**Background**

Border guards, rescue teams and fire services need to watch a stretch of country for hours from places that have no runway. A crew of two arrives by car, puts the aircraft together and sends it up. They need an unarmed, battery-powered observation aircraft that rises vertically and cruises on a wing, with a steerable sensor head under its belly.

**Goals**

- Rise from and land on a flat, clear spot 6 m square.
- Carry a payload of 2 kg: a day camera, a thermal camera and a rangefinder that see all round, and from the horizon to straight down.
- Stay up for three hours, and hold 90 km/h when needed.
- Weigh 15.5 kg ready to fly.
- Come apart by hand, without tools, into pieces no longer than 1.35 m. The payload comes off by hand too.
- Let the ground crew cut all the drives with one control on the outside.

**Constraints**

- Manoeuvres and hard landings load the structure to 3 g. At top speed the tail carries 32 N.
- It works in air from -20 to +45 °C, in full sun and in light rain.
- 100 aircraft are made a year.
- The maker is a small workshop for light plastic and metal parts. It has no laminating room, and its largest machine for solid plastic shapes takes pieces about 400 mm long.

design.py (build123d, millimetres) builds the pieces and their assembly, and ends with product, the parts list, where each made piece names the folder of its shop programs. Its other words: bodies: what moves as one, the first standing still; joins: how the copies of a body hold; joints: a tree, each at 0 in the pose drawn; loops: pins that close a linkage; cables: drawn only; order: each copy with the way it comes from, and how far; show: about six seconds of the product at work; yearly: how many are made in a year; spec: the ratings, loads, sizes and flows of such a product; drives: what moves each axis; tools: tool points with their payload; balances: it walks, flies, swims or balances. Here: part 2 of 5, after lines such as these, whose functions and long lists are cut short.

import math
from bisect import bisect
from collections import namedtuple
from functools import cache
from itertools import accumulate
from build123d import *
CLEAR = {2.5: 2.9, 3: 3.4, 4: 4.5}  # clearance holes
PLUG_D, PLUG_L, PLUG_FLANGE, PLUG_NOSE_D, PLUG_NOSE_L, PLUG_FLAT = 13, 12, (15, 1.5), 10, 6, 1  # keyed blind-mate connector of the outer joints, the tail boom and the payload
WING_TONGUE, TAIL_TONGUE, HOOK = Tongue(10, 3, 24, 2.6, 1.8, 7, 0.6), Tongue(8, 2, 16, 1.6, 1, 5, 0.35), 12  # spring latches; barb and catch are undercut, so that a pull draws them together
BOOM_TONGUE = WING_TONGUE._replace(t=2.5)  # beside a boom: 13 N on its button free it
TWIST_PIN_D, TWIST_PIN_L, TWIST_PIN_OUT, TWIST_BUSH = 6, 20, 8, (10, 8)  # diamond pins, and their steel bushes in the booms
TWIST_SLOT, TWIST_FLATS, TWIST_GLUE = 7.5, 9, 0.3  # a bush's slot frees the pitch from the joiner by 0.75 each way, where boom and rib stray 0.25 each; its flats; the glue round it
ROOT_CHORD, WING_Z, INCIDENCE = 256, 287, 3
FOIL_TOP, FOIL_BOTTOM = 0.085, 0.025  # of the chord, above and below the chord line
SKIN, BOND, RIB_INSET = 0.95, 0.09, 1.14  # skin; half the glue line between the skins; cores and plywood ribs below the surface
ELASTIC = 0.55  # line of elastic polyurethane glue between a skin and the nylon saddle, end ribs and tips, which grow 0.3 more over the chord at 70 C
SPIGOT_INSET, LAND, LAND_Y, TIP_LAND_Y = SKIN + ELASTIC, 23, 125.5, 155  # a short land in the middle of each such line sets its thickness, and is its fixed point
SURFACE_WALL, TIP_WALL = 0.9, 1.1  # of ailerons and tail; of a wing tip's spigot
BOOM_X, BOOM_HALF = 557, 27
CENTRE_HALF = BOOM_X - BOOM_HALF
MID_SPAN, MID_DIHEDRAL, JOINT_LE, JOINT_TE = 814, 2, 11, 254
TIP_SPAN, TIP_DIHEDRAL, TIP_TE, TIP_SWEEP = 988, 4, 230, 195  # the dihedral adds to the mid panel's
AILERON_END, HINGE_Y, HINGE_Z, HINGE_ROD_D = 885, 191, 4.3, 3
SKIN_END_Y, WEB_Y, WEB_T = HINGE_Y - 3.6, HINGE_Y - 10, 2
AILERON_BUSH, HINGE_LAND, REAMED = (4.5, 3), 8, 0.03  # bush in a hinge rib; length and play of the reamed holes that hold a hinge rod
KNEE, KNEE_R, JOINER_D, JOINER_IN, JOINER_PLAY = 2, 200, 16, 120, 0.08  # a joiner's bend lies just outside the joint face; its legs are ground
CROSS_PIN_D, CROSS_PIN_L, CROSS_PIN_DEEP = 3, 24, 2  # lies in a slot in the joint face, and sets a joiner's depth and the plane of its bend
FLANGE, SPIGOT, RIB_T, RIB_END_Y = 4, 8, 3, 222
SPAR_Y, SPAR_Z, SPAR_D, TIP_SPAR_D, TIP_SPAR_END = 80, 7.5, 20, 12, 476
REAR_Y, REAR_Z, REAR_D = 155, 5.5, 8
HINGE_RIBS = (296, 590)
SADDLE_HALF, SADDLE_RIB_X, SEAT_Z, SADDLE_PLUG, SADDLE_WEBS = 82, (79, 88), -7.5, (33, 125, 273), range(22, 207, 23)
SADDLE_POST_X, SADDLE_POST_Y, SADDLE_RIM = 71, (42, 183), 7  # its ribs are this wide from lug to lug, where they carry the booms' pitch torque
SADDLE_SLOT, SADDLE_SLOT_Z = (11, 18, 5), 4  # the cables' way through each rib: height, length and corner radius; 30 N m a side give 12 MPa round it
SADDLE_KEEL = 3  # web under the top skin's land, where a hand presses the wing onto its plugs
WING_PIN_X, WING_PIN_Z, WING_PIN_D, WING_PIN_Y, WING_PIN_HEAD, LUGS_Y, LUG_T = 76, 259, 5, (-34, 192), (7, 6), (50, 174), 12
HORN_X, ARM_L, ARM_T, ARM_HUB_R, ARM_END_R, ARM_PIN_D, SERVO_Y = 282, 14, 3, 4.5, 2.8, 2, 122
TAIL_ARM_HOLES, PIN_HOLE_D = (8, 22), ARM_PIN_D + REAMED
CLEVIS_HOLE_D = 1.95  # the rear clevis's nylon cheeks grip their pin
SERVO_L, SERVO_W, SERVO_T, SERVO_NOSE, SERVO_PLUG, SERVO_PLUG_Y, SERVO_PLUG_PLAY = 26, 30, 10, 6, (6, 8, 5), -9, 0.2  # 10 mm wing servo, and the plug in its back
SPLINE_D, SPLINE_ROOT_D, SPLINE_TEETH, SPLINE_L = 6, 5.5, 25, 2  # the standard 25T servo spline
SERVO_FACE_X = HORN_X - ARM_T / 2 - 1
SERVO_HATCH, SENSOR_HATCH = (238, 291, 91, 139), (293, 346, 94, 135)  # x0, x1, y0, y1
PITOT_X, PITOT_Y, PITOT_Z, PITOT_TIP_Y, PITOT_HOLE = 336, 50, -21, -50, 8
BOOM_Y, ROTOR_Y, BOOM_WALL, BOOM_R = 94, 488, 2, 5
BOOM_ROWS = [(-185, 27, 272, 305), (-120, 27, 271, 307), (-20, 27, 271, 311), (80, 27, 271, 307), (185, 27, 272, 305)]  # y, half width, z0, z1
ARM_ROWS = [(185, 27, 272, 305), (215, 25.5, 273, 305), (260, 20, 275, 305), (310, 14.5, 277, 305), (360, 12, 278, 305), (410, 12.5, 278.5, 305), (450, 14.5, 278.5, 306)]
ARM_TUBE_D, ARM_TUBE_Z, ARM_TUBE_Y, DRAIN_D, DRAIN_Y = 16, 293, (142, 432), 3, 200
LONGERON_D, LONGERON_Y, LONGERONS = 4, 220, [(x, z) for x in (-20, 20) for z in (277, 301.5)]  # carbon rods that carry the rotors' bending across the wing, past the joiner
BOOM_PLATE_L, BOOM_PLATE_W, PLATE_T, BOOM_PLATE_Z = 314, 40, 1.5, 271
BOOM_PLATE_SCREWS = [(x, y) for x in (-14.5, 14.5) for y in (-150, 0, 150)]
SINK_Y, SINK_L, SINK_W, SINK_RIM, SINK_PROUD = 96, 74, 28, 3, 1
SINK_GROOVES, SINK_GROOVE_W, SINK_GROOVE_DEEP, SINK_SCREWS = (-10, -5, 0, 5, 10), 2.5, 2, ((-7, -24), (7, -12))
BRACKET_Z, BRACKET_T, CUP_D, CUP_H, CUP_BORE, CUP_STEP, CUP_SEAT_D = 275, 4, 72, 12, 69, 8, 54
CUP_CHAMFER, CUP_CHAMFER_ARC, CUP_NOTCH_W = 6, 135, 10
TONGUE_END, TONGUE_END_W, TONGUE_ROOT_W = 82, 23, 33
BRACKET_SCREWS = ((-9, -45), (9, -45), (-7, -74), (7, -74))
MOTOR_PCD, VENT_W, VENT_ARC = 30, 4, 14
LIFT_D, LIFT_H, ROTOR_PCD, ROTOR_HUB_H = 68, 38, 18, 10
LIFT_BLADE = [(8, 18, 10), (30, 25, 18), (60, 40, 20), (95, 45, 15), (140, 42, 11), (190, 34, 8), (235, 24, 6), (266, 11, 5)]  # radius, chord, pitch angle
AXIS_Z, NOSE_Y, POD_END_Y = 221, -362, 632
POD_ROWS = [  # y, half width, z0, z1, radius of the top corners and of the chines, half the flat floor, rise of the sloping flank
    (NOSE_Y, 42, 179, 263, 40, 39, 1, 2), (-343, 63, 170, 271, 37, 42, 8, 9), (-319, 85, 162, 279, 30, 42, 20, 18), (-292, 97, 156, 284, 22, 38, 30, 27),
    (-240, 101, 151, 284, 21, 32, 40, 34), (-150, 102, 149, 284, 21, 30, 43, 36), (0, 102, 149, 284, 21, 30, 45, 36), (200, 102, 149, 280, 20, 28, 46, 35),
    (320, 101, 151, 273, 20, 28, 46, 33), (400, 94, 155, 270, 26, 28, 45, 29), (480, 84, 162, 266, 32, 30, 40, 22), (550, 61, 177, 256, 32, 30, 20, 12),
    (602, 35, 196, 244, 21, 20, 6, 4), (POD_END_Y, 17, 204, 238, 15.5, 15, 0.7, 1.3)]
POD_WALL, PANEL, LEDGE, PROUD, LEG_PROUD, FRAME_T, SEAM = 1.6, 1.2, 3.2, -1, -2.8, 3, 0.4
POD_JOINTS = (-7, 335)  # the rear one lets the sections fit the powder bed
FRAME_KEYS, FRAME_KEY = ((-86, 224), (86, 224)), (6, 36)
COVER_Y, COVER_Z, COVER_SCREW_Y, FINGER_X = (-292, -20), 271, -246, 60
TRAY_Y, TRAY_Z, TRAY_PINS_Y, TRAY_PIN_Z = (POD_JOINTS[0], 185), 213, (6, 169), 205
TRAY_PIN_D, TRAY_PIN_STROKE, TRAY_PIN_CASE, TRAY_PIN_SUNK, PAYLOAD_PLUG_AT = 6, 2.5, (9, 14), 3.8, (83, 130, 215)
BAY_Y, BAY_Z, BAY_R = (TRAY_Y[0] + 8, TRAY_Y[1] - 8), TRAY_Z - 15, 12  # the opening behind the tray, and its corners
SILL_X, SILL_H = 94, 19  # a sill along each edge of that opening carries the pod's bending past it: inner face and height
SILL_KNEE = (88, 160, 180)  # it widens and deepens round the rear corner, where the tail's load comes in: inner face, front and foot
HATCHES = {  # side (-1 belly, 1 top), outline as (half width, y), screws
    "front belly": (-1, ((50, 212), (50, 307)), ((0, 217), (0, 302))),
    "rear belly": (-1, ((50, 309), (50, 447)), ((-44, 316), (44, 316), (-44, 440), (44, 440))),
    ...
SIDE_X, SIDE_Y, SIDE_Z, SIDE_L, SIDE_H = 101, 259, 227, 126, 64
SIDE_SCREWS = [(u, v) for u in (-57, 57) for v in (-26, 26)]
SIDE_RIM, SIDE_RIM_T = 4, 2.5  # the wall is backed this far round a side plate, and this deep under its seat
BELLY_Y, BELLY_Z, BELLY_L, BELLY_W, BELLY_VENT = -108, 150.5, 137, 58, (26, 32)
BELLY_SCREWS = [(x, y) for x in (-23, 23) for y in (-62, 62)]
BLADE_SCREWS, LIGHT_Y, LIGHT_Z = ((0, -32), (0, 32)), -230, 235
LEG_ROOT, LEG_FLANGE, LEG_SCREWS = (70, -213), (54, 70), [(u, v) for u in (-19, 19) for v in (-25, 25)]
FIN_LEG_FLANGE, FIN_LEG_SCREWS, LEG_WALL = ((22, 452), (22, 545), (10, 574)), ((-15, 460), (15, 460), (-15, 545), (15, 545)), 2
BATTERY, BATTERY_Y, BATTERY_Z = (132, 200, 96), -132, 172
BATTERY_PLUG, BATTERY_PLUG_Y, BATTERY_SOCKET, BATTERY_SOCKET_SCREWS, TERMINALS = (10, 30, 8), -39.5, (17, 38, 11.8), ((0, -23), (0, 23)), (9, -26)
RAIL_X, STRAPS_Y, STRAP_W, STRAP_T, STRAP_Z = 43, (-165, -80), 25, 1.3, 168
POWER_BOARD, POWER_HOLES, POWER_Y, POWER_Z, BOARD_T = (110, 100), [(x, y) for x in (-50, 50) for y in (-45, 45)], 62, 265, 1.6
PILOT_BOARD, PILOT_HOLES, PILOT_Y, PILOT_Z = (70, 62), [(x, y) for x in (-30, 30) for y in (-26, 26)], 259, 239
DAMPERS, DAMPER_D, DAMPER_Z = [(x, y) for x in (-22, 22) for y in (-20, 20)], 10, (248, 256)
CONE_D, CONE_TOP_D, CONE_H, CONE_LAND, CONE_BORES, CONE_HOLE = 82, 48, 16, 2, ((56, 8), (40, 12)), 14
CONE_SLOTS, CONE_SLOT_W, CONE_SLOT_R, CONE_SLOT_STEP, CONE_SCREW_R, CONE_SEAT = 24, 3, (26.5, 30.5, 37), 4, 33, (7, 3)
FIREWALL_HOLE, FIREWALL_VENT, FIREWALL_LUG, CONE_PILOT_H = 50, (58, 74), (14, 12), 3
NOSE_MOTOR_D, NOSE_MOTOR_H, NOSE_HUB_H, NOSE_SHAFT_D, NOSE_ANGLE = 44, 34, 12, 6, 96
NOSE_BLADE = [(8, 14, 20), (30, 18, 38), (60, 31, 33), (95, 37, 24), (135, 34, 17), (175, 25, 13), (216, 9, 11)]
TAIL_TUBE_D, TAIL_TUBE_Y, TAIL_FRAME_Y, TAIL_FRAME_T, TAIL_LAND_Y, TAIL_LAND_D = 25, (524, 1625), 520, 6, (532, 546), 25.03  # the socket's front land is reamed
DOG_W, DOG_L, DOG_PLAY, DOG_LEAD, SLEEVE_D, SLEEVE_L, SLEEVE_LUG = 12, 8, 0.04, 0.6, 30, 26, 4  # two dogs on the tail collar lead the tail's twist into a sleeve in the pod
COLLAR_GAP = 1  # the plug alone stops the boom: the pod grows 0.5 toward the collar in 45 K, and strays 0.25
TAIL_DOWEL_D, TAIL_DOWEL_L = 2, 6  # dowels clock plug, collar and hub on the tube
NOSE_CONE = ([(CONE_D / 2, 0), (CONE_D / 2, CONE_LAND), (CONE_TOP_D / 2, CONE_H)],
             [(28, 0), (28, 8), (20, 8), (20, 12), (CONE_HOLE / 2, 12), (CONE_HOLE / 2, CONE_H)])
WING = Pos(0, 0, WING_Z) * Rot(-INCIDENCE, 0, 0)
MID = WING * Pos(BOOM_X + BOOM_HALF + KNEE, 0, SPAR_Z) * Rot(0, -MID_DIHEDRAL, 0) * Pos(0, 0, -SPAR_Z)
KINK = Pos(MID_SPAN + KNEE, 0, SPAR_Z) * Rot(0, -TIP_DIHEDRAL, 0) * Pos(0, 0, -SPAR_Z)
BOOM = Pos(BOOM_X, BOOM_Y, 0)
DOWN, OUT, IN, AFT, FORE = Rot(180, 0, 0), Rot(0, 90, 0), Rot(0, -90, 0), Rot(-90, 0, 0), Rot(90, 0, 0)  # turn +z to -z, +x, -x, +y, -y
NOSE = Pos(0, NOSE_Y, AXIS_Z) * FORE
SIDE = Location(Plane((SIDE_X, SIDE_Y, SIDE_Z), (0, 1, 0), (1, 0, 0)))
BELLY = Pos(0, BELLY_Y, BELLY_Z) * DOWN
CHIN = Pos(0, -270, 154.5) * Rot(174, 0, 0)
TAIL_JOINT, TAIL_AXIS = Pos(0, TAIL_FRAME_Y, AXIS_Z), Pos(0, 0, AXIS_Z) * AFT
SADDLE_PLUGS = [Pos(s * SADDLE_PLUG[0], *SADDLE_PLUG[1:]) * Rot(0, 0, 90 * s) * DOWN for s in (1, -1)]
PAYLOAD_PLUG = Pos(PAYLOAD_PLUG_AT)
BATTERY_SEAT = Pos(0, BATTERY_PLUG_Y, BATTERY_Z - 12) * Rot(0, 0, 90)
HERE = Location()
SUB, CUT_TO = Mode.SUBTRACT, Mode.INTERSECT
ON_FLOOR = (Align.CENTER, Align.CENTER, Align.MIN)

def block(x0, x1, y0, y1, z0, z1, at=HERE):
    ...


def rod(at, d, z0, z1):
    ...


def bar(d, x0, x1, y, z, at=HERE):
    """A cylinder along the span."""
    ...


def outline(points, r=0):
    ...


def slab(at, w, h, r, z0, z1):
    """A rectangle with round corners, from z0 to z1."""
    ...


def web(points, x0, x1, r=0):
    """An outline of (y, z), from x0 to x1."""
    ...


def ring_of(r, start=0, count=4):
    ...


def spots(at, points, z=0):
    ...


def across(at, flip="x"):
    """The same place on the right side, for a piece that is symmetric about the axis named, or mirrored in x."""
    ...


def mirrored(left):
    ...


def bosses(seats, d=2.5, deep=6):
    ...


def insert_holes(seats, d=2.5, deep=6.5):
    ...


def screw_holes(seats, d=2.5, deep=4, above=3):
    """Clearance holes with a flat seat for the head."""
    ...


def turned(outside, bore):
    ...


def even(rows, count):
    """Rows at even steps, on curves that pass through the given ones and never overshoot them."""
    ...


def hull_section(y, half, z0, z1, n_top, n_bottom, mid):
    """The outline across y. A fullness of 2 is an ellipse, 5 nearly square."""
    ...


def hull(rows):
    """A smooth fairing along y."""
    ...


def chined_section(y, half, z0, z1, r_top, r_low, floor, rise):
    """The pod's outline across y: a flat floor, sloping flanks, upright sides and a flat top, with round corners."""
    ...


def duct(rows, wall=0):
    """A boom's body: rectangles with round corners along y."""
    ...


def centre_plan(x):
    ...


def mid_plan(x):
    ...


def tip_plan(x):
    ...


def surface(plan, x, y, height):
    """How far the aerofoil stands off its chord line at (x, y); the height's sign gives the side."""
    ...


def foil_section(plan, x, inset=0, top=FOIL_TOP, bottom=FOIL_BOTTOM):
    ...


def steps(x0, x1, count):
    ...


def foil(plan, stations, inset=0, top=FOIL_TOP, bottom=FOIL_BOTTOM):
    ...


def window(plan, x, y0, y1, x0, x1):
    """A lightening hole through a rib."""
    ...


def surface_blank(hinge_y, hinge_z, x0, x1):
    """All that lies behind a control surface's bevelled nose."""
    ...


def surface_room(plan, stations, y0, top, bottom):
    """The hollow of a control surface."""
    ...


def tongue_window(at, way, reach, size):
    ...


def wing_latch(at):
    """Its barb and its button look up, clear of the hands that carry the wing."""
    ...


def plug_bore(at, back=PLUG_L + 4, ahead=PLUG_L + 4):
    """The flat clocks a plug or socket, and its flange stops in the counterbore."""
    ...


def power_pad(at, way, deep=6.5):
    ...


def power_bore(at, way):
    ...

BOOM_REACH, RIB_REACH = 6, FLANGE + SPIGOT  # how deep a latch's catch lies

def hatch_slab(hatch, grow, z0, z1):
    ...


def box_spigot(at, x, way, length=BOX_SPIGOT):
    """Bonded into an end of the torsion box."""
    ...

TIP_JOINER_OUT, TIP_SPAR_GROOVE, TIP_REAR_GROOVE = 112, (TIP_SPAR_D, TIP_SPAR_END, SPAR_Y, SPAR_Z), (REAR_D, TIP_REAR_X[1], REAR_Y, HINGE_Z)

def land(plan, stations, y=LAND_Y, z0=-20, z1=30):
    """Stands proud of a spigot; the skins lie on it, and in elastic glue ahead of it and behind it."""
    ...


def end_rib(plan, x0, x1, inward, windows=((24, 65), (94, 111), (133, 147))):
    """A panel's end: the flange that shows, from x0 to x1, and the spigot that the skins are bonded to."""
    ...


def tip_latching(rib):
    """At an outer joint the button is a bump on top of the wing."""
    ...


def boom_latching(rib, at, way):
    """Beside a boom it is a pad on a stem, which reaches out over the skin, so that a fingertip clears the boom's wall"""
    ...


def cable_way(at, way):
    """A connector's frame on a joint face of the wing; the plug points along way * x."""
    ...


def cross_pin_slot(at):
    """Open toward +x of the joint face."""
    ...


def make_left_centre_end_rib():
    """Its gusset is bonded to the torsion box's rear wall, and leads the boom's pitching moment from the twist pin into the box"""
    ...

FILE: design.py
@cache
def make_left_mid_root_rib():
    rib = end_rib(mid_plan, -6, FLANGE, 1) - block(0, BOOM_X + BOOM_HALF, -50, 300, -50, 50, MID.inverse() * WING)
    with BuildPart() as piece:
        add(boom_latching(rib, Pos(-KNEE), -1))
        add([bar(SPAR_D + 0.1, KNEE, 30, SPAR_Y, SPAR_Z), bar(JOINER_D + 1, -9, 9, SPAR_Y, SPAR_Z), bar(REAR_D + 0.1, -9, 30, REAR_Y, REAR_Z), plug_bore(cable_way(Pos(-KNEE), -1))], mode=SUB)
    return piece.part


@cache
def make_left_mid_end_rib():
    with BuildPart() as piece:
        add(end_rib(mid_plan, MID_SPAN - FLANGE, MID_SPAN, -1))
        add([bar(SPAR_D + 0.1, 0, 900, SPAR_Y, SPAR_Z), bar(REAR_D + 0.1, 0, 900, REAR_Y, REAR_Z), plug_bore(cable_way(Pos(MID_SPAN), -1)),
             tongue_window(wing_latch(Pos(MID_SPAN)), -1, RIB_REACH, WING_TONGUE)], mode=SUB)
    return piece.part


TIP_ON_FACE = Pos(-MID_SPAN) * KINK


@cache
def make_left_tip_root_rib():
    """Its origin lies on the joint face."""
    rib = TIP_ON_FACE * end_rib(tip_plan, -7, FLANGE - 1, 1, ((24, 64), (96, 111), (133, 147))) - block(-30, 0, -50, 300, -50, 50)
    with BuildPart() as piece:
        add(tip_latching(rib))
        add([bar(JOINER_D + 0.1, -9, 30, SPAR_Y, SPAR_Z, TIP_ON_FACE), bar(JOINER_D + 1, -9, 2.5, SPAR_Y, SPAR_Z, TIP_ON_FACE), bar(HINGE_ROD_D + REAMED, -9, 30, HINGE_Y, HINGE_Z, TIP_ON_FACE),
             bar(TWIST_PIN_D + 0.3, -1, 20, REAR_Y, REAR_Z)], mode=SUB)  # the pin is bonded in while the panels are plugged together
        add([cross_pin_slot(Pos(0, 2 * SPAR_Y) * Rot(0, 0, 180)), plug_bore(cable_way(HERE, -1))], mode=SUB)
    return piece.part


@cache
def make_left_wing_tip():
    """The tip curls up. Its hollow has a flat floor, which leaves a whole wall under the spigot's thin nose."""
    rows = ((AILERON_END, 0), (910, 0.8), (935, 3), (955, 5.5), (970, 8), (980, 10), (986, 11.5))
    room = foil(tip_plan, steps(AILERON_END - 12, 905, 4), SPIGOT_INSET + TIP_WALL, bottom=FOIL_TOP) & block(0, TIP_SPAN, 0, WEB_Y - 2, TIP_WALL, 20)
    stations = (AILERON_END - SPIGOT, AILERON_END + 0.5)
    with BuildPart() as piece:
        add([foil(tip_plan, stations, SPIGOT_INSET), land(tip_plan, stations, TIP_LAND_Y)])
        split(bisect_by=Plane.XZ.offset(-WEB_Y - WEB_T))
        add(Solid.make_loft([Pos(0, 0, rise) * foil_section(tip_plan, x) for x, rise in rows]))
        add([room, bar(HINGE_ROD_D + REAMED, AILERON_END - 1, AILERON_END + 9, HINGE_Y, HINGE_Z)], mode=SUB)
    return piece.part


def make_right_centre_end_rib():
    return mirrored(make_left_centre_end_rib())


def make_right_mid_root_rib():
    return mirrored(make_left_mid_root_rib())


def make_right_mid_end_rib():
    return mirrored(make_left_mid_end_rib())


def make_right_tip_root_rib():
    return mirrored(make_left_tip_root_rib())


def make_right_wing_tip():
    return mirrored(make_left_wing_tip())


BOOM_JOINER = (JOINER_IN + 2 * BOOM_HALF + KNEE, JOINER_IN, MID_DIHEDRAL, 4, -KNEE - CROSS_PIN_DEEP)  # inboard and outboard of the knee, angle, wall, cross pin; 7075, 245 MPa at 3 g
TIP_JOINER = (JOINER_IN + KNEE, TIP_JOINER_OUT, TIP_DIHEDRAL, 2, CROSS_PIN_DEEP - KNEE)
JOINER_LEAD = 0.8


def make_joiner(inboard, outboard, angle, wall, pin_x):
    """A cranked tube that carries the bending across a joint. The cross pin lies on its neutral axis"""
    with BuildPart() as piece:
        with BuildLine(Plane.XZ):
            FilletPolyline((-inboard, 0), (0, 0), (outboard * math.cos(math.radians(angle)), outboard * math.sin(math.radians(angle))), radius=KNEE_R)
        with BuildSketch(Plane.YZ.offset(-inboard)):
            Circle((JOINER_D - JOINER_PLAY) / 2)
            Circle(JOINER_D / 2 - wall, mode=SUB)
        sweep()
        chamfer([edge for end in piece.faces().filter_by(GeomType.PLANE) for edge in end.outer_wire().edges()], JOINER_LEAD)
        add(rod(Pos(pin_x) * AFT, CROSS_PIN_D - 0.02, -JOINER_D, JOINER_D), mode=SUB)
    return piece.part


def make_twist_pin():
    """Relieved fore and aft, so that it holds the twist and leaves the pitch to the joiner. Its origin lies on the joint face."""
    with BuildPart() as piece:
        add(rod(HERE, TWIST_PIN_D - 0.03, TWIST_PIN_OUT - TWIST_PIN_L, TWIST_PIN_OUT))
        chamfer(piece.edges().filter_by(GeomType.CIRCLE), 0.8)
        add([block(-5, 5, s * 1.6, s * 5, 0, TWIST_PIN_OUT) for s in (-1, 1)], mode=SUB)
    return piece.part


def twist_bush_body(at, z0, z1, grow=0):
    """Two flats lay the slot along the chord."""
    return rod(at, TWIST_BUSH[0] + 2 * grow, z0, z1) & block(-TWIST_FLATS / 2 - grow, TWIST_FLATS / 2 + grow, -9, 9, z0, z1, at)


def make_twist_bush():
    with BuildPart() as piece:
        add(twist_bush_body(HERE, 0, TWIST_BUSH[1]))
        with BuildSketch():
            SlotOverall(TWIST_SLOT, TWIST_PIN_D + 0.01, rotation=90)
        extrude(amount=TWIST_BUSH[1], mode=SUB)
        chamfer(piece.faces().sort_by(Axis.Z)[0].inner_wires()[0].edges(), 0.3)
    return piece.part


def make_saddle():
    """The centre panel's underside over the pod, with four lugs for the wing pins and webs under the top skin"""
    inner, outer = SADDLE_RIB_X
    post = block(SADDLE_POST_X, outer, *SADDLE_POST_Y, -20, 30)
    rib = foil(centre_plan, (SADDLE_POST_X - 1, outer + 1), SPIGOT_INSET) & (block(inner, outer, 0, RIB_END_Y, -20, 30) + post)
    tub = slab(Pos(0, ROOT_CHORD / 2), 2 * inner, ROOT_CHORD - 3 - 2 * SADDLE_RIM, 6, SEAT_Z + 1.6, 1) - both(post)
    with BuildPart() as piece:
        add(slab(WING * Pos(0, ROOT_CHORD / 2), 2 * SADDLE_HALF, ROOT_CHORD - 3, 4, SEAT_Z, BOND - ELASTIC))
        add([WING * tub, *[slab(WING * Pos(0, y), 110, 66, 12, -12, 0) for y in (56, 192)]], mode=SUB)
        add([WING * side for part in (rib, land(centre_plan, (inner + 1, outer), z1=0)) for side in both(part)])
        add([WING * window(centre_plan, 0, 25, 41, -99, 99), slab(along_span(WING, 0, SADDLE_PLUG[1], SADDLE_SLOT_Z), *SADDLE_SLOT, -99, 99)], mode=SUB)
        add([block(-inner - 1, inner + 1, y - 0.45, y + 0.45, SEAT_Z + 1, surface(centre_plan, 0, y, FOIL_TOP) - SPIGOT_INSET - 0.1, WING) for y in SADDLE_WEBS])
        add(WING * (land(centre_plan, (-LAND / 2, LAND / 2), z0=0) - both(foil(centre_plan, (SADDLE_KEEL / 2, inner), SPIGOT_INSET + 1.2))))  # the top skin's one land bridges two webs, on a keel
        add(slab(WING * Pos(0, LAND_Y), SADDLE_KEEL, LAND, 0, SEAT_Z + 1, 1))
        add([block(s * WING_PIN_X - 5, s * WING_PIN_X + 5, y - LUG_T / 2, y + LUG_T / 2, WING_PIN_Z - 7, WING_Z - 4 - y / 19) for s in (-1, 1) for y in LUGS_Y])
        add([power_pad(at, -1) for at in SADDLE_PLUGS] + [box_spigot(WING, s * outer, s) for s in (-1, 1)])
        add([hole for at in SADDLE_PLUGS for hole in power_bore(at, -1)], mode=SUB)
        add([bar(SPAR_D + 0.1, -120, 120, SPAR_Y, SPAR_Z, WING), bar(REAR_D + 0.1, -99, 99, REAR_Y, REAR_Z, WING)], mode=SUB)
        add([rod(Pos(s * WING_PIN_X, 0, WING_PIN_Z) * AFT, WING_PIN_D + 0.2, 0, 200) for s in (-1, 1)], mode=SUB)
    return piece.part


def make_wing_pin():
    """Locks the saddle's lugs in the pod"""
    with BuildPart() as piece:
        Cylinder(WING_PIN_D / 2, WING_PIN_Y[1] - WING_PIN_Y[0], align=ON_FLOOR)
        chamfer(piece.edges().sort_by(Axis.Z)[-1], 0.3)
        Cylinder(WING_PIN_HEAD[0] / 2, WING_PIN_HEAD[1], align=(Align.CENTER, Align.CENTER, Align.MAX))
    return piece.part


# ---- Ailerons, in three lengths each to fit the powder bed
# The inner hinge rib, beside the horn, locates the aileron, whose nylon grows against the wing: in 45 K by 1.3 at its root and at the outer rib, and by 2.5 at its tip
AILERON_GAPS, HINGE_PLAY = (2, 3.5), (0.3, 2)  # at root and tip; on each side of the inner and the outer rib
AILERON_X = (FLANGE - 1 + AILERON_GAPS[0], *HINGE_RIBS, AILERON_END - AILERON_GAPS[1])
HINGE_NOTCH = {x: RIB_T / 2 + play for x, play in zip(HINGE_RIBS, HINGE_PLAY)}


def aileron_lands(k):
    """The two reamed holes of a length: where each begins, the way it goes, and its size. The rod slides in five of them and is pressed into the one beside the inner rib, so that its ends stay in their bearings."""
    x0, x1 = AILERON_X[k], AILERON_X[k + 1]
    return [(x0 + HINGE_NOTCH.get(x0, 0), 1, HINGE_ROD_D - 0.02 if x0 == HINGE_RIBS[0] else HINGE_ROD_D + REAMED), (x1 - HINGE_NOTCH.get(x1, 0), -1, HINGE_ROD_D + REAMED)]


@cache
def make_left_aileron(k):
    """Between its lands the rod lies in a wide channel that is open to the hollow, so that no powder stays in it."""
    x0, x1 = AILERON_X[k], AILERON_X[k + 1]
    channel = [x + way * HINGE_LAND for x, way, _ in aileron_lands(k)]
    room = surface_room(tip_plan, steps(x0 - 1, x1 + 1, 5), HINGE_Y + 2.6, FOIL_TOP, FOIL_BOTTOM) + block(*channel, HINGE_Y, HINGE_Y + 3, HINGE_Z - 1.6, HINGE_Z + 1)
    with BuildPart() as piece:
        add(foil(tip_plan, steps(x0 - 1, x1 + 1, 5)))
        add(surface_blank(HINGE_Y, HINGE_Z, x0, x1), mode=CUT_TO)
        add(room - block(HORN_X - 4, HORN_X + 5, 0, 300, -9, 20), mode=SUB)  # solid over the horn
        add([block(x - half, x + half, HINGE_Y - 5, HINGE_Y + 4.5, -9, 20) for x, half in HINGE_NOTCH.items()], mode=SUB)
        if x0 < HORN_X < x1:
            horn = [(HINGE_Y + y, HINGE_Z + z) for y, z in ((0.3, -4), (0.3, -10), (-2, -ARM_L + 1), (2.6, -ARM_L), (10, -5.1))]
            add([web(horn, HORN_X - ARM_T / 2, HORN_X + ARM_T / 2), bar(6, HORN_X - ARM_T / 2, HORN_X + ARM_T / 2, HINGE_Y, HINGE_Z - ARM_L)])
            add(bar(PIN_HOLE_D, x0, x1, HINGE_Y, HINGE_Z - ARM_L), mode=SUB)
        add([bar(HINGE_ROD_D + 0.6, *channel, HINGE_Y, HINGE_Z), *[bar(d, x - way, x + way * (HINGE_LAND + 1), HINGE_Y, HINGE_Z) for x, way, d in aileron_lands(k)]], mode=SUB)
    return piece.part


def make_right_aileron(k):
    return mirrored(make_left_aileron(k))


def hatch_seats(plan, hatch, depth):
    """The four screws of a wing hatch, so far under the wing's surface."""
    x0, x1, y0, y1 = hatch
    return [Pos(x, y, surface(plan, x, y, -FOIL_BOTTOM) + depth) * DOWN for x in (x0 + 4.5, x1 - 4.5) for y in (y0 + 4.5, y1 - 4.5)]


HEAD_DEPTH, INSERT_DEPTH = 0.1, 1.3


def hatch_frame(plan, hatch):
    """Bonded inside the skin round a hatch"""
    seats = hatch_seats(plan, hatch, INSERT_DEPTH)
    with BuildPart() as piece:
        add(foil(plan, steps(hatch[0] - 5, hatch[1] + 5, 3), RIB_INSET))
        add(hatch_slab(hatch, 3, -10, 0.4), mode=CUT_TO)
        add(hatch_slab(hatch, -4, -10, 1), mode=SUB)
        add([rod(at, 7, -5.5, 0) for at in seats])
        add(insert_holes(seats), mode=SUB)
    return piece.part


def hatch_lid(plan, hatch):
    stations = steps(hatch[0] - 5, hatch[1] + 5, 3)
    with BuildPart() as piece:
        add(hatch_slab(hatch, -SEAM, -10, -1))
        add(foil(plan, stations), mode=CUT_TO)
        add(foil(plan, stations, RIB_INSET), mode=SUB)
        add(screw_holes(hatch_seats(plan, hatch, HEAD_DEPTH)), mode=SUB)
    return piece.part


def servo_room(at, play=0.1):
    return block(-SERVO_L - play, 5, SERVO_NOSE - SERVO_W - play, SERVO_NOSE + play, -SERVO_T / 2 - play, SERVO_T / 2 + play, at)


@cache
def make_left_servo_frame():
    return hatch_frame(tip_plan, SERVO_HATCH)


@cache
def make_left_servo_cover():
    """It carries the servo in a cradle; the arm comes through its slot."""
    servo = Pos(SERVO_FACE_X, SERVO_Y, HINGE_Z)
    with BuildPart() as piece:
        add(hatch_lid(tip_plan, SERVO_HATCH))
        add(block(-SERVO_L - 1.6, 0, SERVO_NOSE - SERVO_W - 1.6, SERVO_NOSE + 1.6, -9.4, -2.8, servo))
        add([servo_room(servo), block(0.4, ARM_T + 1.6, -7.8, 7.8, -12, 0, servo)], mode=SUB)
    return piece.part


def make_right_servo_frame():
    return mirrored(make_left_servo_frame())


def make_right_servo_cover():
    return mirrored(make_left_servo_cover())


def make_sensor_frame():
    return mirrored(hatch_frame(mid_plan, SENSOR_HATCH))


AIR_SENSOR = Pos(sum(SENSOR_HATCH[:2]) / 2, sum(SENSOR_HATCH[2:]) / 2, -3)


def make_sensor_cover():
    with BuildPart() as piece:
        add([hatch_lid(mid_plan, SENSOR_HATCH), slab(AIR_SENSOR, 26, 20, 2, -2.6, 0)])
    return mirrored(piece.part)


def make_pitot_base():
    with BuildPart() as piece:
        add(slab(Pos(PITOT_X, PITOT_Y), 28, 34, 3, -8.6, -4))
        add([foil(mid_plan, (PITOT_X - 20, PITOT_X + 20)), rod(Pos(PITOT_X, PITOT_Y), PITOT_HOLE + 0.1, -12, 0)], mode=SUB)
    return mirrored(piece.part)


def make_pitot_post():
    """Hollow, for the two hoses."""
    with BuildPart() as piece:
        add([rod(HERE, 15, 3, 12.4), rod(HERE, PITOT_HOLE, 12, 14.5), rod(AFT, 10, -9, 9)])
        add([rod(AFT, 8.1, -10, 10), rod(HERE, 5, 0, 15)], mode=SUB)
    return piece.part


def make_pitot_tube():
    with BuildPart() as piece:
        Cylinder(3.5, PITOT_Y - PITOT_TIP_Y, align=ON_FLOOR)
        fillet(piece.edges().sort_by(Axis.Z)[-1], 2.2)
        add(rod(HERE, 8, -13, 24))
        add(rod(HERE, 2, 0, 120), mode=SUB)
    return piece.part


def make_servo_blister():
    rows = [(96, 1.5, 14, 19.6, 2, 2, 17), (104, 6, 12, 22, 2, 2, 17), (118, 7, 11, 22.4, 2, 2, 16), (134, 5.5, 11, 19.8, 2, 2, 15), (144, 1.5, 12, 16.6, 2, 2, 14)]
    with BuildPart() as piece:
        add(hull(rows))
        add(Solid.extrude(Pos(-HORN_X - 10, 0, 0.1) * Face(foil_section(tip_plan, HORN_X)), (20, 0, 0)), mode=SUB)
    return piece.part


def servo_plug(play=0):
    """In the servo's back, where it stops on the socket's floor; a ridge on one side is its key."""
    length, w, h = SERVO_PLUG
    y, z = w / 2 + play, h / 2 + play
    return web([(SERVO_PLUG_Y + u, v) for u, v in ((-y, -z), (y, -z), (y, z), (-y, z), (-y - 1, 0))], -SERVO_L - length, -SERVO_L + 3)


def make_servo_case():
    """The output points along +x."""
    with BuildPart() as piece:
        add(block(-SERVO_L, 0, SERVO_NOSE - SERVO_W, SERVO_NOSE, -SERVO_T / 2, SERVO_T / 2))
        fillet(piece.edges().filter_by(Axis.X), 1)
        add([bar(SPLINE_D + 0.1, -6, 1, 0, 0), servo_plug(SERVO_PLUG_PLAY)], mode=SUB)
    return piece.part


def make_servo_plug():
    with BuildPart() as piece:
        add(servo_plug())
    return piece.part


def spline(play=0):
    return outline([tip for pair in zip(ring_of(SPLINE_D / 2 + play, 90, SPLINE_TEETH), ring_of(SPLINE_ROOT_D / 2 + play, 90 + 180 / SPLINE_TEETH, SPLINE_TEETH)) for tip in pair])


def make_servo_output():
    """Along z; the arm's underside lies at z = 0."""
    with BuildPart() as piece:
        add(rod(HERE, SPLINE_D + 0.02, -6.9, -0.5))
        extrude(Pos(0, 0, -0.5) * spline(), SPLINE_L + 0.5, dir=(0, 0, 1))
        add(rod(HERE, 2.5, -4, SPLINE_L), mode=SUB)
    return piece.part


def make_servo_arm(*holes):
    """Its splined socket is drawn onto the servo's output by one screw."""
    with BuildPart() as piece:
        with BuildSketch():
            with BuildLine():
                Polyline((ARM_HUB_R, 0), (ARM_END_R, holes[-1]))
                ThreePointArc((ARM_END_R, holes[-1]), (0, holes[-1] + ARM_END_R), (-ARM_END_R, holes[-1]))
                Polyline((-ARM_END_R, holes[-1]), (-ARM_HUB_R, 0))
                ThreePointArc((-ARM_HUB_R, 0), (0, -ARM_HUB_R), (ARM_HUB_R, 0))
            make_face()
            Circle(CLEAR[2.5] / 2, mode=SUB)
            with Locations(*[(0, r) for r in holes]):
                Circle(ARM_PIN_D / 2 - 0.01, mode=SUB)
        extrude(amount=ARM_T)
        extrude(spline(0.005), SPLINE_L, dir=(0, 0, 1), mode=SUB)
    return piece.part


def make_pushrod():
    """Along y, with a clevis at each end."""
    length = HINGE_Y - SERVO_Y
    with BuildPart() as piece:
        add(rod(AFT, 2.5, 10, length - 10))
        for y, way in ((0, 1), (length, -1)):
            add([block(-3, 3, y, y + way * 14, -2.2, 2.2), bar(4.4, -3, 3, y, 0)])
            add([block(-1.7, 1.7, y - way * 5, y + way * 8, -5, 5), bar(PIN_HOLE_D if y == 0 else CLEVIS_HOLE_D, -5, 5, y, 0)], mode=SUB)
    return piece.part


# ======== Booms
def plate(w, h, r, holes, d=2.5, windows=()):
    with BuildPart() as piece:
        with BuildSketch():
            RectangleRounded(w, h, r)
            with Locations(*holes):
                Circle(CLEAR[d] / 2, mode=SUB)
            for at, size in windows:
                with Locations(at):
                    RectangleRounded(*size, 3, mode=SUB)
        extrude(amount=PLATE_T)
    return piece.part


BOOM_PLATE = BOOM * Pos(0, 0, BOOM_PLATE_Z + PLATE_T) * Rot(0, 180, 0)
BOOM_JOINTS = ((WING * Pos(CENTRE_HALF), 1), (MID * Pos(-KNEE), -1))  # each side's joint face, and the way into the boom


def longeron_bores(at, y0, y1):
    return [rod(at * Pos(x, 0, z) * AFT, LONGERON_D + 0.15, y0, y1) for x, z in LONGERONS]

@cache
def make_left_boom():
    """Latched between two wing panels. The joiner is bonded through it and four longerons along its ledges; the controllers lie on its plate."""
    end, seats, ((inner, _), (outer, _)), face = BOOM_ROWS[-1][0], spots(BOOM_PLATE, BOOM_PLATE_SCREWS), BOOM_JOINTS, WING * Pos(BOOM_X + BOOM_HALF)
    solid = [block(-30, 30, -160, 160, 260, BOOM_PLATE_Z + 3.5, BOOM), bar(JOINER_D + 6, 500, 600, SPAR_Y, SPAR_Z, WING), block(-6, 1, -15, 15, -4, 4, face * Pos(0, SPAR_Y, SPAR_Z))]
    solid += [block(-30, 30, way * y, way * (y + 3), 260, 320, BOOM) for way in (-1, 1) for y in (ARM_TUBE_Y[0], end - 25)]
    solid += [block(x - math.copysign(1.5, x), 2 * x, 23 - end, end - 23, z - 3.8, z - LONGERON_D / 2 - 0.15, BOOM) for x, z in LONGERONS]
    solid += [power_pad(cable_way(inner, 1), 1, 10), rod(cable_way(outer, -1), PLUG_D + 5, 0, 9)]
    holes = [bar(JOINER_D + 0.1, 500, 600, SPAR_Y, SPAR_Z, WING), cross_pin_slot(face), *[rod(BOOM * Pos(0, 0, ARM_TUBE_Z) * turn, ARM_TUBE_D + 0.15, 120, 170) for turn in (AFT, FORE)]]
    holes += [*longeron_bores(BOOM, -end - 1, end + 1), *power_bore(cable_way(inner, 1), 1), plug_bore(cable_way(outer, -1))]
    for at, way in BOOM_JOINTS:
        solid += [bar(TWIST_BUSH[0] + 4, 0, way * 10, REAR_Y, REAR_Z, at), block(0, way * BOOM_REACH, -9.5, 9.5, -6, 6, wing_latch(at))]
        holes += [twist_bush_body(along_span(at, 0, REAR_Y, REAR_Z), -way, way * (TWIST_BUSH[1] + 0.3), TWIST_GLUE), bar(TWIST_PIN_D + 1, 0, way * 11, REAR_Y, REAR_Z, at), tongue_window(wing_latch(at), way, BOOM_REACH, BOOM_TONGUE)]
    rows = [(-end - 1, *BOOM_ROWS[0][1:]), *BOOM_ROWS[1:-1], (end + 1, *BOOM_ROWS[-1][1:])]
    bays = [slab(BOOM_PLATE * Pos(0, way * (ARM_TUBE_Y[0] + 6) / 2), SINK_W + 2 * SINK_RIM + 1, ARM_TUBE_Y[0] - 10, 3, -3, 1) for way in (-1, 1)]  # a bridge between them carries the middle screws
    with BuildPart() as piece:
        add(BOOM * duct(BOOM_ROWS))
        add(BOOM * duct(rows, BOOM_WALL) - solid, mode=SUB)
        add([slab(BOOM_PLATE, BOOM_PLATE_W + 0.6, BOOM_PLATE_L + 0.6, 3, 0, 5), *bays], mode=SUB)
        add(bosses(seats))
        add(holes + insert_holes(seats), mode=SUB)
    return piece.part


def make_right_boom():
    return mirrored(make_left_boom())


BRACKET = Pos(0, ROTOR_Y, BRACKET_Z)
BRACKET_SEATS = [at * DOWN for at in spots(BRACKET, BRACKET_SCREWS, BRACKET_T)]


def make_boom_arm():
    """Bonded into the boom over the longerons and a carbon tube, which also leads the three phases. The seam lets the boom fit the powder bed"""
    root, end = ARM_ROWS[0], ARM_ROWS[-1][0]
    spigot = [(y, *root[1:]) for y in (root[0] - 20, root[0] + 4)]
    outward = [(x, z, math.copysign(1, x), math.copysign(1, z - ARM_TUBE_Z)) for x, z in LONGERONS]
    solid = [block(x - 3.2 * u, x + 9 * u, root[0], LONGERON_Y, z - 3.2 * v, z + 9 * v) for x, z, u, v in outward] + [block(-30, 30, LONGERON_Y - 4, LONGERON_Y + 1, 260, 320)]
    with BuildPart() as piece:
        add([duct(ARM_ROWS), duct(spigot, BOOM_WALL + 0.2)])
        add((duct(ARM_ROWS, BOOM_WALL - 0.4) & block(-30, 30, root[0] + 4, 400, 260, 320)) - solid, mode=SUB)
        add(duct([(root[0] - 21, *root[1:]), (root[0] + 1, *root[1:])], BOOM_WALL + 1.8), mode=SUB)
        add([block(x - 2.3 * u, x + 9 * u, 0, root[0], z - 2.3 * v, z + 9 * v) for x, z, u, v in outward], mode=SUB)
        add([*longeron_bores(HERE, root[0] - 1, LONGERON_Y + 2), rod(Pos(0, DRAIN_Y), DRAIN_D, 260, 277)], mode=SUB)
        add([rod(Pos(0, 0, ARM_TUBE_Z) * AFT, ARM_TUBE_D + 0.15, 170, ARM_TUBE_Y[1]), block(-4.5, 4.5, ARM_TUBE_Y[1] - 1, end + 1, 281, ARM_TUBE_Z + 5)], mode=SUB)
        add([block(-20, 20, ROTOR_Y - TONGUE_END - 0.5, end + 1, 270, BRACKET_Z + BRACKET_T), *insert_holes(BRACKET_SEATS, 3, 5.2)], mode=SUB)
    return piece.part


def make_boom_plate():
    return plate(BOOM_PLATE_W, BOOM_PLATE_L, 3, BOOM_PLATE_SCREWS, windows=[((0, y), (SINK_W + 0.3, SINK_L + 0.3)) for y in (-SINK_Y, SINK_Y)])


SINK_TOP = PLATE_T + SINK_PROUD


def make_heat_sink():
    """Its pad comes through the boom plate; the controller lies on its back."""
    with BuildPart() as piece:
        with BuildSketch():
            RectangleRounded(SINK_W + 2 * SINK_RIM, SINK_L + 2 * SINK_RIM, 3)
        extrude(amount=-PLATE_T)
        with BuildSketch():
            RectangleRounded(SINK_W, SINK_L, 3)
        extrude(amount=SINK_TOP)
        with BuildSketch(Plane.XY.offset(SINK_TOP)):
            with Locations(*[(x, SINK_L / 4 + 2) for x in SINK_GROOVES]):
                SlotCenterToCenter(SINK_L / 2 + 2, SINK_GROOVE_W, rotation=90)
        extrude(amount=-SINK_GROOVE_DEEP, mode=SUB)
        with Locations(*[(x, y, SINK_TOP) for x, y in SINK_SCREWS]):
            CounterSinkHole(CLEAR[2.5] / 2, 2.8, counter_sink_angle=90)
    return piece.part


ESC_TAPS = [(-x, y) for x, y in SINK_SCREWS]


def make_box(w, h, t, r=2, taps=(), d=2.5, deep=4):
    """A bought module that stands on z = 0, tapped from below."""
    with BuildPart() as piece:
        with BuildSketch():
            RectangleRounded(w, h, r)
        extrude(amount=t)
        if taps:
            add([rod(Pos(x, y), d, 0, deep) for x, y in taps], mode=SUB)
    return piece.part


def bracket_outline():
    with BuildSketch() as shape:
        Circle(CUP_D / 2)
        Polygon((-TONGUE_ROOT_W / 2, -25), (-TONGUE_END_W / 2, -TONGUE_END), (TONGUE_END_W / 2, -TONGUE_END), (TONGUE_ROOT_W / 2, -25), align=None)
        fillet(shape.vertices().filter_by(lambda v: -TONGUE_END + 1 < v.Y < -20), 7)
        fillet(shape.vertices().group_by(Axis.Y)[0], 3)
    return shape.sketch


def make_motor_bracket():
    """A vented cup for the lift motor (four M3 on a 30 circle), and a tongue under the arm."""
    r, z = CUP_D / 2 + 0.5, CUP_CHAMFER + 0.5
    bevel = Rot(0, 0, 90 - CUP_CHAMFER_ARC) * outline([(r, 0, z), (r - z - 1, 0, -1), (r + z + 1, 0, -1)])
    run_outs = [Rot(0, 0, 90 + way * CUP_CHAMFER_ARC) * Pos(r, 0, -1) * Rot(0, 0, 90 - 90 * way) * Solid.make_cone(z + 1, 0, z + 1, angle=180) for way in (1, -1)]
    with BuildPart() as piece:
        extrude(bracket_outline(), BRACKET_T)
        Cylinder(CUP_D / 2, CUP_H, rotation=(0, 0, -90), align=ON_FLOOR)
        revolve(bevel, Axis.Z, 2 * CUP_CHAMFER_ARC, mode=SUB)
        add(run_outs, mode=SUB)
        add([rod(HERE, CUP_BORE, CUP_STEP, CUP_H), rod(HERE, CUP_SEAT_D, BRACKET_T, CUP_H), block(-CUP_NOTCH_W / 2, CUP_NOTCH_W / 2, -40, -20, BRACKET_T, CUP_H)], mode=SUB)
        with BuildSketch():
            for k in range(4):
                SlotArc(Edge.make_circle(MOTOR_PCD / 2, start_angle=90 * k - VENT_ARC, end_angle=90 * k + VENT_ARC), VENT_W)
        extrude(amount=BRACKET_T, mode=SUB)
        with Locations(*[Pos(x, y) * DOWN for x, y in (*ring_of(MOTOR_PCD / 2, 45), *BRACKET_SCREWS)]):
            CounterSinkHole(CLEAR[3] / 2, 3.36, BRACKET_T + 0.5, 90)
    return piece.part


# ---- Outrunners: the base stands on z = 0, and the propeller seats at z = h
def make_stator(d, h, base_d):
    with BuildPart() as piece:
        add([rod(HERE, base_d, 0, 5.5), rod(HERE, 16, 0, h - 10), rod(HERE, d - 9, 11, h - 13)])
        with Locations((0, 0, h / 2)), PolarLocations(d / 2 - 7, 12):
            Box(9, 2, h - 14, mode=SUB)  # between the coils
        add([rod(HERE, 8.1, 2, h), *[rod(at, 3, 0, 5) for at in spots(HERE, ring_of(MOTOR_PCD / 2, 45))]], mode=SUB)
    return piece.part


def make_magnet_ring(d, h):
    return turned([(d / 2, 9), (d / 2, h - 13)], [(d / 2 - 4, 9), (d / 2 - 4, h - 13)])


def make_bell(d, h, stud=0):
    with BuildPart() as piece:
        revolve(outline([(r, 0, z) for r, z in ((0, 2.1), (4, 2.1), (4, h - 9.5), (d / 2 - 2, h - 9.5), (d / 2 - 2, h - 13), (d / 2, h - 13), (d / 2, h - 8), (d / 2 - 3, h - 6), (14, h - 4), (13, h), (0, h))]), Axis.Z)
        with PolarLocations(d / 4 + 6, 6):
            Hole(d / 8 - 2.6)
        if stud:
            add(rod(HERE, NOSE_SHAFT_D, h, h + stud))
        else:
            add([rod(at, 3, h - 7, h) for at in spots(HERE, ring_of(ROTOR_PCD / 2))], mode=SUB)
    return piece.part


@cache
def make_propeller(hand, nose=False):
    """Two twisted blades along x; hand = 1 lifts toward +z when it turns anticlockwise."""
    rows, high = (NOSE_BLADE, NOSE_HUB_H) if nose else (LIFT_BLADE, ROTOR_HUB_H)
    section = lambda r, chord: hull_section(0, chord / 2, -0.3 - 25 / (r + 12), 0.6 + 55 / (r + 12), 1.7, 2, 0)
    blade = Solid.make_loft([Pos(r, 0, high / 2) * Rot(hand * pitch, 0, 0) * Rot(0, 0, 90) * section(r, chord) for r, chord, pitch in even(rows, 12)])
    with BuildPart() as piece:
        Cylinder(14, high, rotation=(0, 0, 90), align=ON_FLOOR)
        add([blade, Rot(0, 0, 180) * blade])
        with Locations(*([(0, 0)] if nose else ring_of(ROTOR_PCD / 2))):
            Hole(NOSE_SHAFT_D / 2 + 0.05 if nose else 1.6)
    return piece.part


def make_spinner_nut():
    with BuildPart() as piece:
        revolve(outline([(r, 0, z) for r, z in ((0, 12), (3, 12), (3, 0), (12, 0), (12, 3), (8, 4), (7.5, 10), (5, 15), (0, 17))]), Axis.Z)
    return piece.part


def cone_slot_angles():
    return [360 * k / CONE_SLOTS for k in range(CONE_SLOTS) if k % (CONE_SLOTS // 4)]


def make_nose_cone():
    """Carries the nose motor (four M3 on a 30 circle); its slots let cooling air into the pod."""
    r0, r1, r2 = CONE_SLOT_R
    with BuildPart() as piece:
        add(turned(*NOSE_CONE))
        for inner, z in ((r0, CONE_SLOT_STEP), (r1, 0)):
            with BuildSketch(Plane.XY.offset(z)):
                with Locations(*[Rot(0, 0, a) * Pos((inner + r2) / 2) for a in cone_slot_angles()]):
                    SlotCenterToCenter(r2 - inner, CONE_SLOT_W)
            extrude(amount=CONE_H, mode=SUB)
        with Locations((0, 0, CONE_H)):
            with PolarLocations(CONE_SCREW_R, 4):
                CounterBoreHole(CLEAR[3] / 2, CONE_SEAT[0] / 2, CONE_H - CONE_SEAT[1])
            with PolarLocations(MOTOR_PCD / 2, 4, 45):
                Hole(CLEAR[3] / 2)
    return piece.part


# ======== Pod
@cache
def pod(wall=0):
    """The pod's outer body, or with a wall the room inside it."""
    rows, wires = even(POD_ROWS, 26), []
    for k, (y, half, z0, z1, r_top, r_low, floor, rise) in enumerate(rows):
        a, b = rows[max(k - 1, 0)], rows[min(k + 1, len(rows) - 1)]
        inset = wall * math.hypot(1, 0.8 * (b[1] - a[1]) / (b[0] - a[0]))
        wires.append(chined_section(y, half - inset, z0 + inset, z1 - inset, r_top - inset, r_low - inset, floor, rise))
    return Solid.make_loft(wires)


def pod_seat(start, way):
    """Where a ray meets the pod: a frame on its surface with z outward, and the depth of a panel's recess there."""
    nearest = lambda body, axis: min(body.find_intersection_points(axis), key=lambda hit: (hit[0] - axis.position).length)
    point, normal = nearest(pod(), Axis(start, way))
    normal = normal if normal.dot(Vector(way)) < 0 else -normal
    floor = nearest(pod(PANEL), Axis(point, -normal))[0]
    return Location(Plane(point, Vector(0, 1, 0).cross(normal), normal)), (floor - point).length


@cache
def panel_screws(name):
    """For each screw of a panel on the pod: the seat of its head, and the top of its insert."""
    if name in HATCHES:
        side, _, points = HATCHES[name]
        rays = [((x, y, AXIS_Z + 200 * side), (0, 0, -side)) for x, y in points]
    elif name == "rear leg":
        rays = [((x, y, 0), (0, 0, 1)) for x, y in FIN_LEG_SCREWS]
    else:
        rays = [(at.position, -Plane(at).z_dir) for at in spots(leg_root(), LEG_SCREWS, 50)]
    rise = -LEG_PROUD if "leg" in name else 0
    seats = [pod_seat(*ray) for ray in rays]
    return [at * Pos(0, 0, rise - 0.2) for at, _ in seats], [at * Pos(0, 0, -depth - 0.2) for at, depth in seats]


@cache
def tray_pins():
    """On the pod's surface, with z level and outward."""
    return [Pos(pod_seat((200 * s, y, TRAY_PIN_Z), (-s, 0, 0))[0].position) * (OUT if s > 0 else IN) for s in (-1, 1) for y in TRAY_PINS_Y]


@cache
def leg_root():
    return pod_seat((*LEG_ROOT, 0), (0, 0, 1))[0]


def patch(side, rows, grow=0):
    """A prism through the belly or the top, from rows of (half width, y)."""
    rows = [(half + grow, y + grow * ((k == len(rows) - 1) - (k == 0))) for k, (half, y) in enumerate(rows)]
    z0, z1 = (240, 300) if side > 0 else (130, 203)
    return Solid.extrude(outline([(half, y, z0) for half, y in rows] + [(-half, y, z0) for half, y in rows[::-1]], 3), (0, 0, z1 - z0))


def leg_patch(grow=0):
    return slab(leg_root(), LEG_FLANGE[0] + 2 * grow, LEG_FLANGE[1] + 2 * grow, 12 + grow, -22, 10)


def cover_patch(grow=0):
    return block(-120, 120, COVER_Y[0] - grow, COVER_Y[1] + grow, COVER_Z - grow, 300)


def tray_patch(grow=0):
    return block(-120, 120, TRAY_Y[0] - grow, TRAY_Y[1] + grow, 130, TRAY_Z + grow)


def wing_seat(grow=0):
    return block(-120, 120, -0.5 - grow, ROOT_CHORD + 1 + grow, SEAT_Z - grow, 30, WING)


def both(shape):
    return [shape, shape.mirror(Plane.YZ)]


def pod_shell(y0, y1, solid, panels, openings):
    """A length of the pod with a frame at each end. solid: what is left standing inside; panels: prisms, by growth, that get a recess with a ledge under it."""
    room = (pod(POD_WALL) & block(-120, 120, y0 + FRAME_T, y1 - FRAME_T, 0, 400)) - solid
    for panel in panels:
        room -= panel(3) - pod(LEDGE)
    shell = (pod() & block(-120, 120, y0, y1, 0, 400)) - room
    for panel in panels:
        shell -= panel(0) - pod(PANEL)
    return shell - openings


def frame_window(y, w, h, z):
    return slab(Pos(0, y, z) * AFT, w, h, 26, -FRAME_T - 1, FRAME_T + 1)


def frame_keys(y, play=0):
    return [slab(Pos(x, y, z) * AFT, FRAME_KEY[0] + play, FRAME_KEY[1] + play, 2, -1, FRAME_T + 1) for x, z in FRAME_KEYS]


def wing_pin_bores(d, y0, y1):
    return [rod(Pos(s * WING_PIN_X, 0, WING_PIN_Z) * AFT, d, y0, y1) for s in (-1, 1)]


FIREWALL_SEATS = spots(NOSE, ring_of(CONE_SCREW_R))
COVER_SEAT = Pos(0, COVER_SCREW_Y, 279)
LIGHT = Location(Plane((99.8, LIGHT_Y, LIGHT_Z), (0, 1, 0), (1, 0, 0)))


def battery_socket_outline(at, play, high, ear_t):
    w, length, _ = BATTERY_SOCKET
    return [slab(at, w + play, length + play, 3, 0, high), slab(at, 10 + play, 53 + play, 3, 0, ear_t)]


def make_pod_nose():
    """Firewall, battery bay and the front legs' seats."""
    y1, (w, length, _) = POD_JOINTS[0], BATTERY
    leg_seats = [*panel_screws("front leg")[1], *map(across, panel_screws("front leg")[1])]
    plate_seats = spots(BELLY, BELLY_SCREWS) + spots(CHIN, BLADE_SCREWS)
    cradle = [block(-110, 110, BATTERY_Y + y - 1, BATTERY_Y + y + 1, 140, 205) - block(-w / 2 - 0.5, w / 2 + 0.5, -300, 0, BATTERY_Z, 300) - block(-32, 32, -300, 0, 100, 169 if y < 0 else 300) for y in (-56, 30)]
    front = BATTERY_Y - length / 2 - 0.5
    cradle += [block(-110, 110, front - FRAME_T, front, 140, 205) - block(-32, 32, -300, 0, 100, 176)]  # stops the battery and ties the two legs together
    cradle += both(block(RAIL_X - 1, RAIL_X + 1, front - 1, y1, 140, 190) - block(-99, 99, front - 1, front + length + 1, BATTERY_Z, 300))
    flare = Solid.make_loft([outline([(u * (w / 2 + grow), BATTERY_Y + v * (length / 2 + grow), z) for u, v in ((-1, -1), (1, -1), (1, 1), (-1, 1))]).outer_wire() for grow, z in ((0.3, 198), (2.5, 206))])
    cradle = [rib - flare for rib in cradle]
    cradle += [eye for y in STRAPS_Y for eye in both(block(RAIL_X - 3, RAIL_X + 2, y - STRAP_W / 2 - 5, y + STRAP_W / 2 + 5, 160, BATTERY_Z))]
    solid = cradle + [slab(BELLY, BELLY_W + 6, BELLY_L + 6, 4, -2, 9), slab(CHIN, 28, 88, 8, -2, 9), *both(slab(LIGHT, 42, 28, 10, -2, 9)), slab(BATTERY_SEAT, BATTERY_SOCKET[0] + 4, 56, 3, -20, 1)]
    lugs = [block(FIREWALL_HOLE / 2 + 1, 70, -FIREWALL_LUG[0] / 2, FIREWALL_LUG[0] / 2, -FIREWALL_LUG[1], 2, NOSE * Rot(0, 0, 90 * k)) for k in range(4)]
    solid += [*lugs, *wing_pin_bores(12, WING_PIN_Y[0], 0), *both(block(WING_PIN_X, 110, WING_PIN_Y[0], 0, WING_PIN_Z - 1, WING_PIN_Z + 1))]
    panels = [cover_patch, leg_patch, lambda grow: leg_patch(grow).mirror(Plane.YZ)]
    openings = [slab(Pos(0, -149), 166, 242, 5, 270, 300), frame_window(y1, 124, 104, 214), rod(NOSE, FIREWALL_HOLE, -6, 1), slab(BELLY, BELLY_W + 0.6, BELLY_L + 0.6, 4, 0, 9), slab(BELLY, 38, 98, 3, -4, 1),
                slab(CHIN, 21, 81, 8, 0, 9), *both(slab(LIGHT, 35, 21, 10, 0, 9)), *both(rod(LIGHT, 10.1, -6, 1)), *wing_pin_bores(WING_PIN_D + 0.2, -40, 0), rod(CHIN, 6, -6, 1)]
    openings += [*(rod(NOSE, FIREWALL_VENT[1], -6, 1) - [rod(NOSE, FIREWALL_VENT[0], -7, 2), *lugs]).solids(), *battery_socket_outline(BATTERY_SEAT, 0.3, 3, 3)]
    openings += [slot for y in STRAPS_Y for slot in both(block(RAIL_X - 4, RAIL_X + 3, y - STRAP_W / 2 - 0.5, y + STRAP_W / 2 + 0.5, STRAP_Z - 2.5, STRAP_Z))]
    pilot = CONE_BORES[0][0] / 2 - 0.1
    with BuildPart() as piece:
        add(pod_shell(NOSE_Y, y1, solid, panels, openings))
        add(NOSE * turned([(pilot, -1), (pilot, CONE_PILOT_H - 0.6), (pilot - 0.6, CONE_PILOT_H)], [(FIREWALL_HOLE / 2, -1), (FIREWALL_HOLE / 2, CONE_PILOT_H)]))
        add(bosses(leg_seats, 3, 7) + bosses(plate_seats) + frame_keys(y1) + [block(-9, 9, COVER_SCREW_Y - 26, COVER_SCREW_Y + 7, -8, 0, Pos(0, 0, COVER_SEAT.position.Z)), block(-9, 9, -277, -269, 275, 281.5)])
        add(insert_holes(FIREWALL_SEATS + leg_seats, 3, 7.5) + insert_holes(plate_seats + spots(BATTERY_SEAT, BATTERY_SOCKET_SCREWS)) + insert_holes([COVER_SEAT], 4, 9), mode=SUB)
    return piece.part


POWER = Pos(0, POWER_Y, POWER_Z) * Rot(0, 180, 0)
PILOT = Pos(0, PILOT_Y, PILOT_Z) * Rot(0, 180, 0)


def hatch_patch(name):
    return lambda grow: patch(*HATCHES[name][:2], grow)


def hatch_seats_between(y0, y1):
    return [at for name in HATCHES for at in panel_screws(name)[1] if y0 < at.position.Y < y1]


def make_pod_middle():
    """Wing seat, payload bay and avionics bay."""
    y0, y1 = POD_JOINTS
    names = ("front belly", "rear belly", "avionics")
    side_seats = spots(SIDE, SIDE_SCREWS) + spots(across(SIDE, "y"), SIDE_SCREWS)
    seats, board_seats = hatch_seats_between(y0, y1), spots(POWER, POWER_HOLES)
    solid = [wing_seat(2), block(-120, 120, TRAY_Y[1] + 3, TRAY_Y[1] + 5, 130, 300), *[power_pad(at, 1, 8.5) for at in SADDLE_PLUGS], *[rod(at, 8, -20, 0) for at in board_seats]]
    case_end = -TRAY_PIN_SUNK - TRAY_PIN_CASE[1]
    solid += [rod(PAYLOAD_PLUG, PLUG_D + 5, 0.2, 10), block(0, 25, -6, 6, 0.2, 10, PAYLOAD_PLUG), *[rod(at, TRAY_PIN_CASE[0] + 4, case_end - 1.5, 2) for at in tray_pins()]]
    solid += [cheek for y in LUGS_Y for cheek in both(block(WING_PIN_X - 8, WING_PIN_X + 8, y - 14, y + 14, WING_PIN_Z - 7, 300))]
    solid += [tie for y in LUGS_Y for end in (-11, 11) for tie in both(block(WING_PIN_X, 110, y + end - 1.5, y + end + 1.5, WING_PIN_Z - 7, 300))]  # lead the wing's load into the side walls
    solid += [rod(Pos(x, PILOT_Y + y), DAMPER_D + 1, DAMPER_Z[1], 300) for x, y in DAMPERS]
    knee_x, knee_y, knee_z = SILL_KNEE
    solid += both(block(SILL_X, 110, y0, SIDE_Y - SIDE_L / 2 + 2, BAY_Z, BAY_Z + SILL_H)) + both(block(knee_x, 110, knee_y, TRAY_Y[1] + 4, knee_z, TRAY_PIN_Z))
    solid += both(slab(SIDE, SIDE_L + 2 * SIDE_RIM, SIDE_H + 2 * SIDE_RIM, 4, -SIDE_RIM_T, 5))
    bay = web([(BAY_Y[0], 100), (BAY_Y[1], 100), (BAY_Y[1], BAY_Z), (BAY_Y[0], BAY_Z)], -120, 120, BAY_R)
    openings = [wing_seat(), frame_window(y0, 124, 104, 214), frame_window(y1, 160, 96, 214), frame_window(TRAY_Y[1] + 4, 150, 82, 207), bay,
                *[hatch_patch(name)(-8) for name in names], *wing_pin_bores(WING_PIN_D + 0.2, -10, 195), *frame_keys(y0, 0.3)]
    openings += [*[hole for at in SADDLE_PLUGS for hole in power_bore(at, 1)], plug_bore(PAYLOAD_PLUG, 1), *[rod(at, TRAY_PIN_CASE[0] + 0.15, case_end, 2) for at in tray_pins()]]
    openings += [slot for y in LUGS_Y for slot in both(block(WING_PIN_X - 5.3, WING_PIN_X + 5.3, y - LUG_T / 2 - 0.3, y + LUG_T / 2 + 0.3, 240, 300))]
    with BuildPart() as piece:
        add(pod_shell(y0, y1, solid, [tray_patch, *map(hatch_patch, names)], openings))
        add(both(slab(SIDE, SIDE_L, SIDE_H, 4, -7, 0)) + bosses(seats) + frame_keys(y1))
        add(both(slab(SIDE, SIDE_L + 0.6, SIDE_H + 0.6, 4, 0, 5)) + both(slab(SIDE, SIDE_L - 22, SIDE_H - 10, 6, -9, 1)), mode=SUB)
        add(insert_holes(seats + board_seats) + insert_holes(side_seats, deep=7.5), mode=SUB)
    return piece.part


TAIL_LATCH = TAIL_JOINT * Pos(0, 0, 8.6) * Rot(0, 180, 0) * Rot(0, 0, 90)  # its barb looks up, under the radome
TAIL_PLUG = TAIL_JOINT * Pos(0, 0, -2.4) * FORE


TAIL_DOWELS = {"plug": Pos(0, TAIL_FRAME_Y + 21, AXIS_Z) * OUT * Pos(0, 0, 12.3), "collar": Pos(0, POD_END_Y + COLLAR_GAP - DOG_L / 2, AXIS_Z + 14.8), "hub": Pos(0, 1560, AXIS_Z + 15.2)}  # each one's outer end, z outward
COLLAR, SLEEVE = TAIL_AXIS * Pos(0, 0, POD_END_Y + COLLAR_GAP), TAIL_AXIS * Pos(0, 0, POD_END_Y - SLEEVE_L)


def dowel_hole(at):
    return rod(at, TAIL_DOWEL_D + REAMED, -TAIL_DOWEL_L - 1.5, 2)
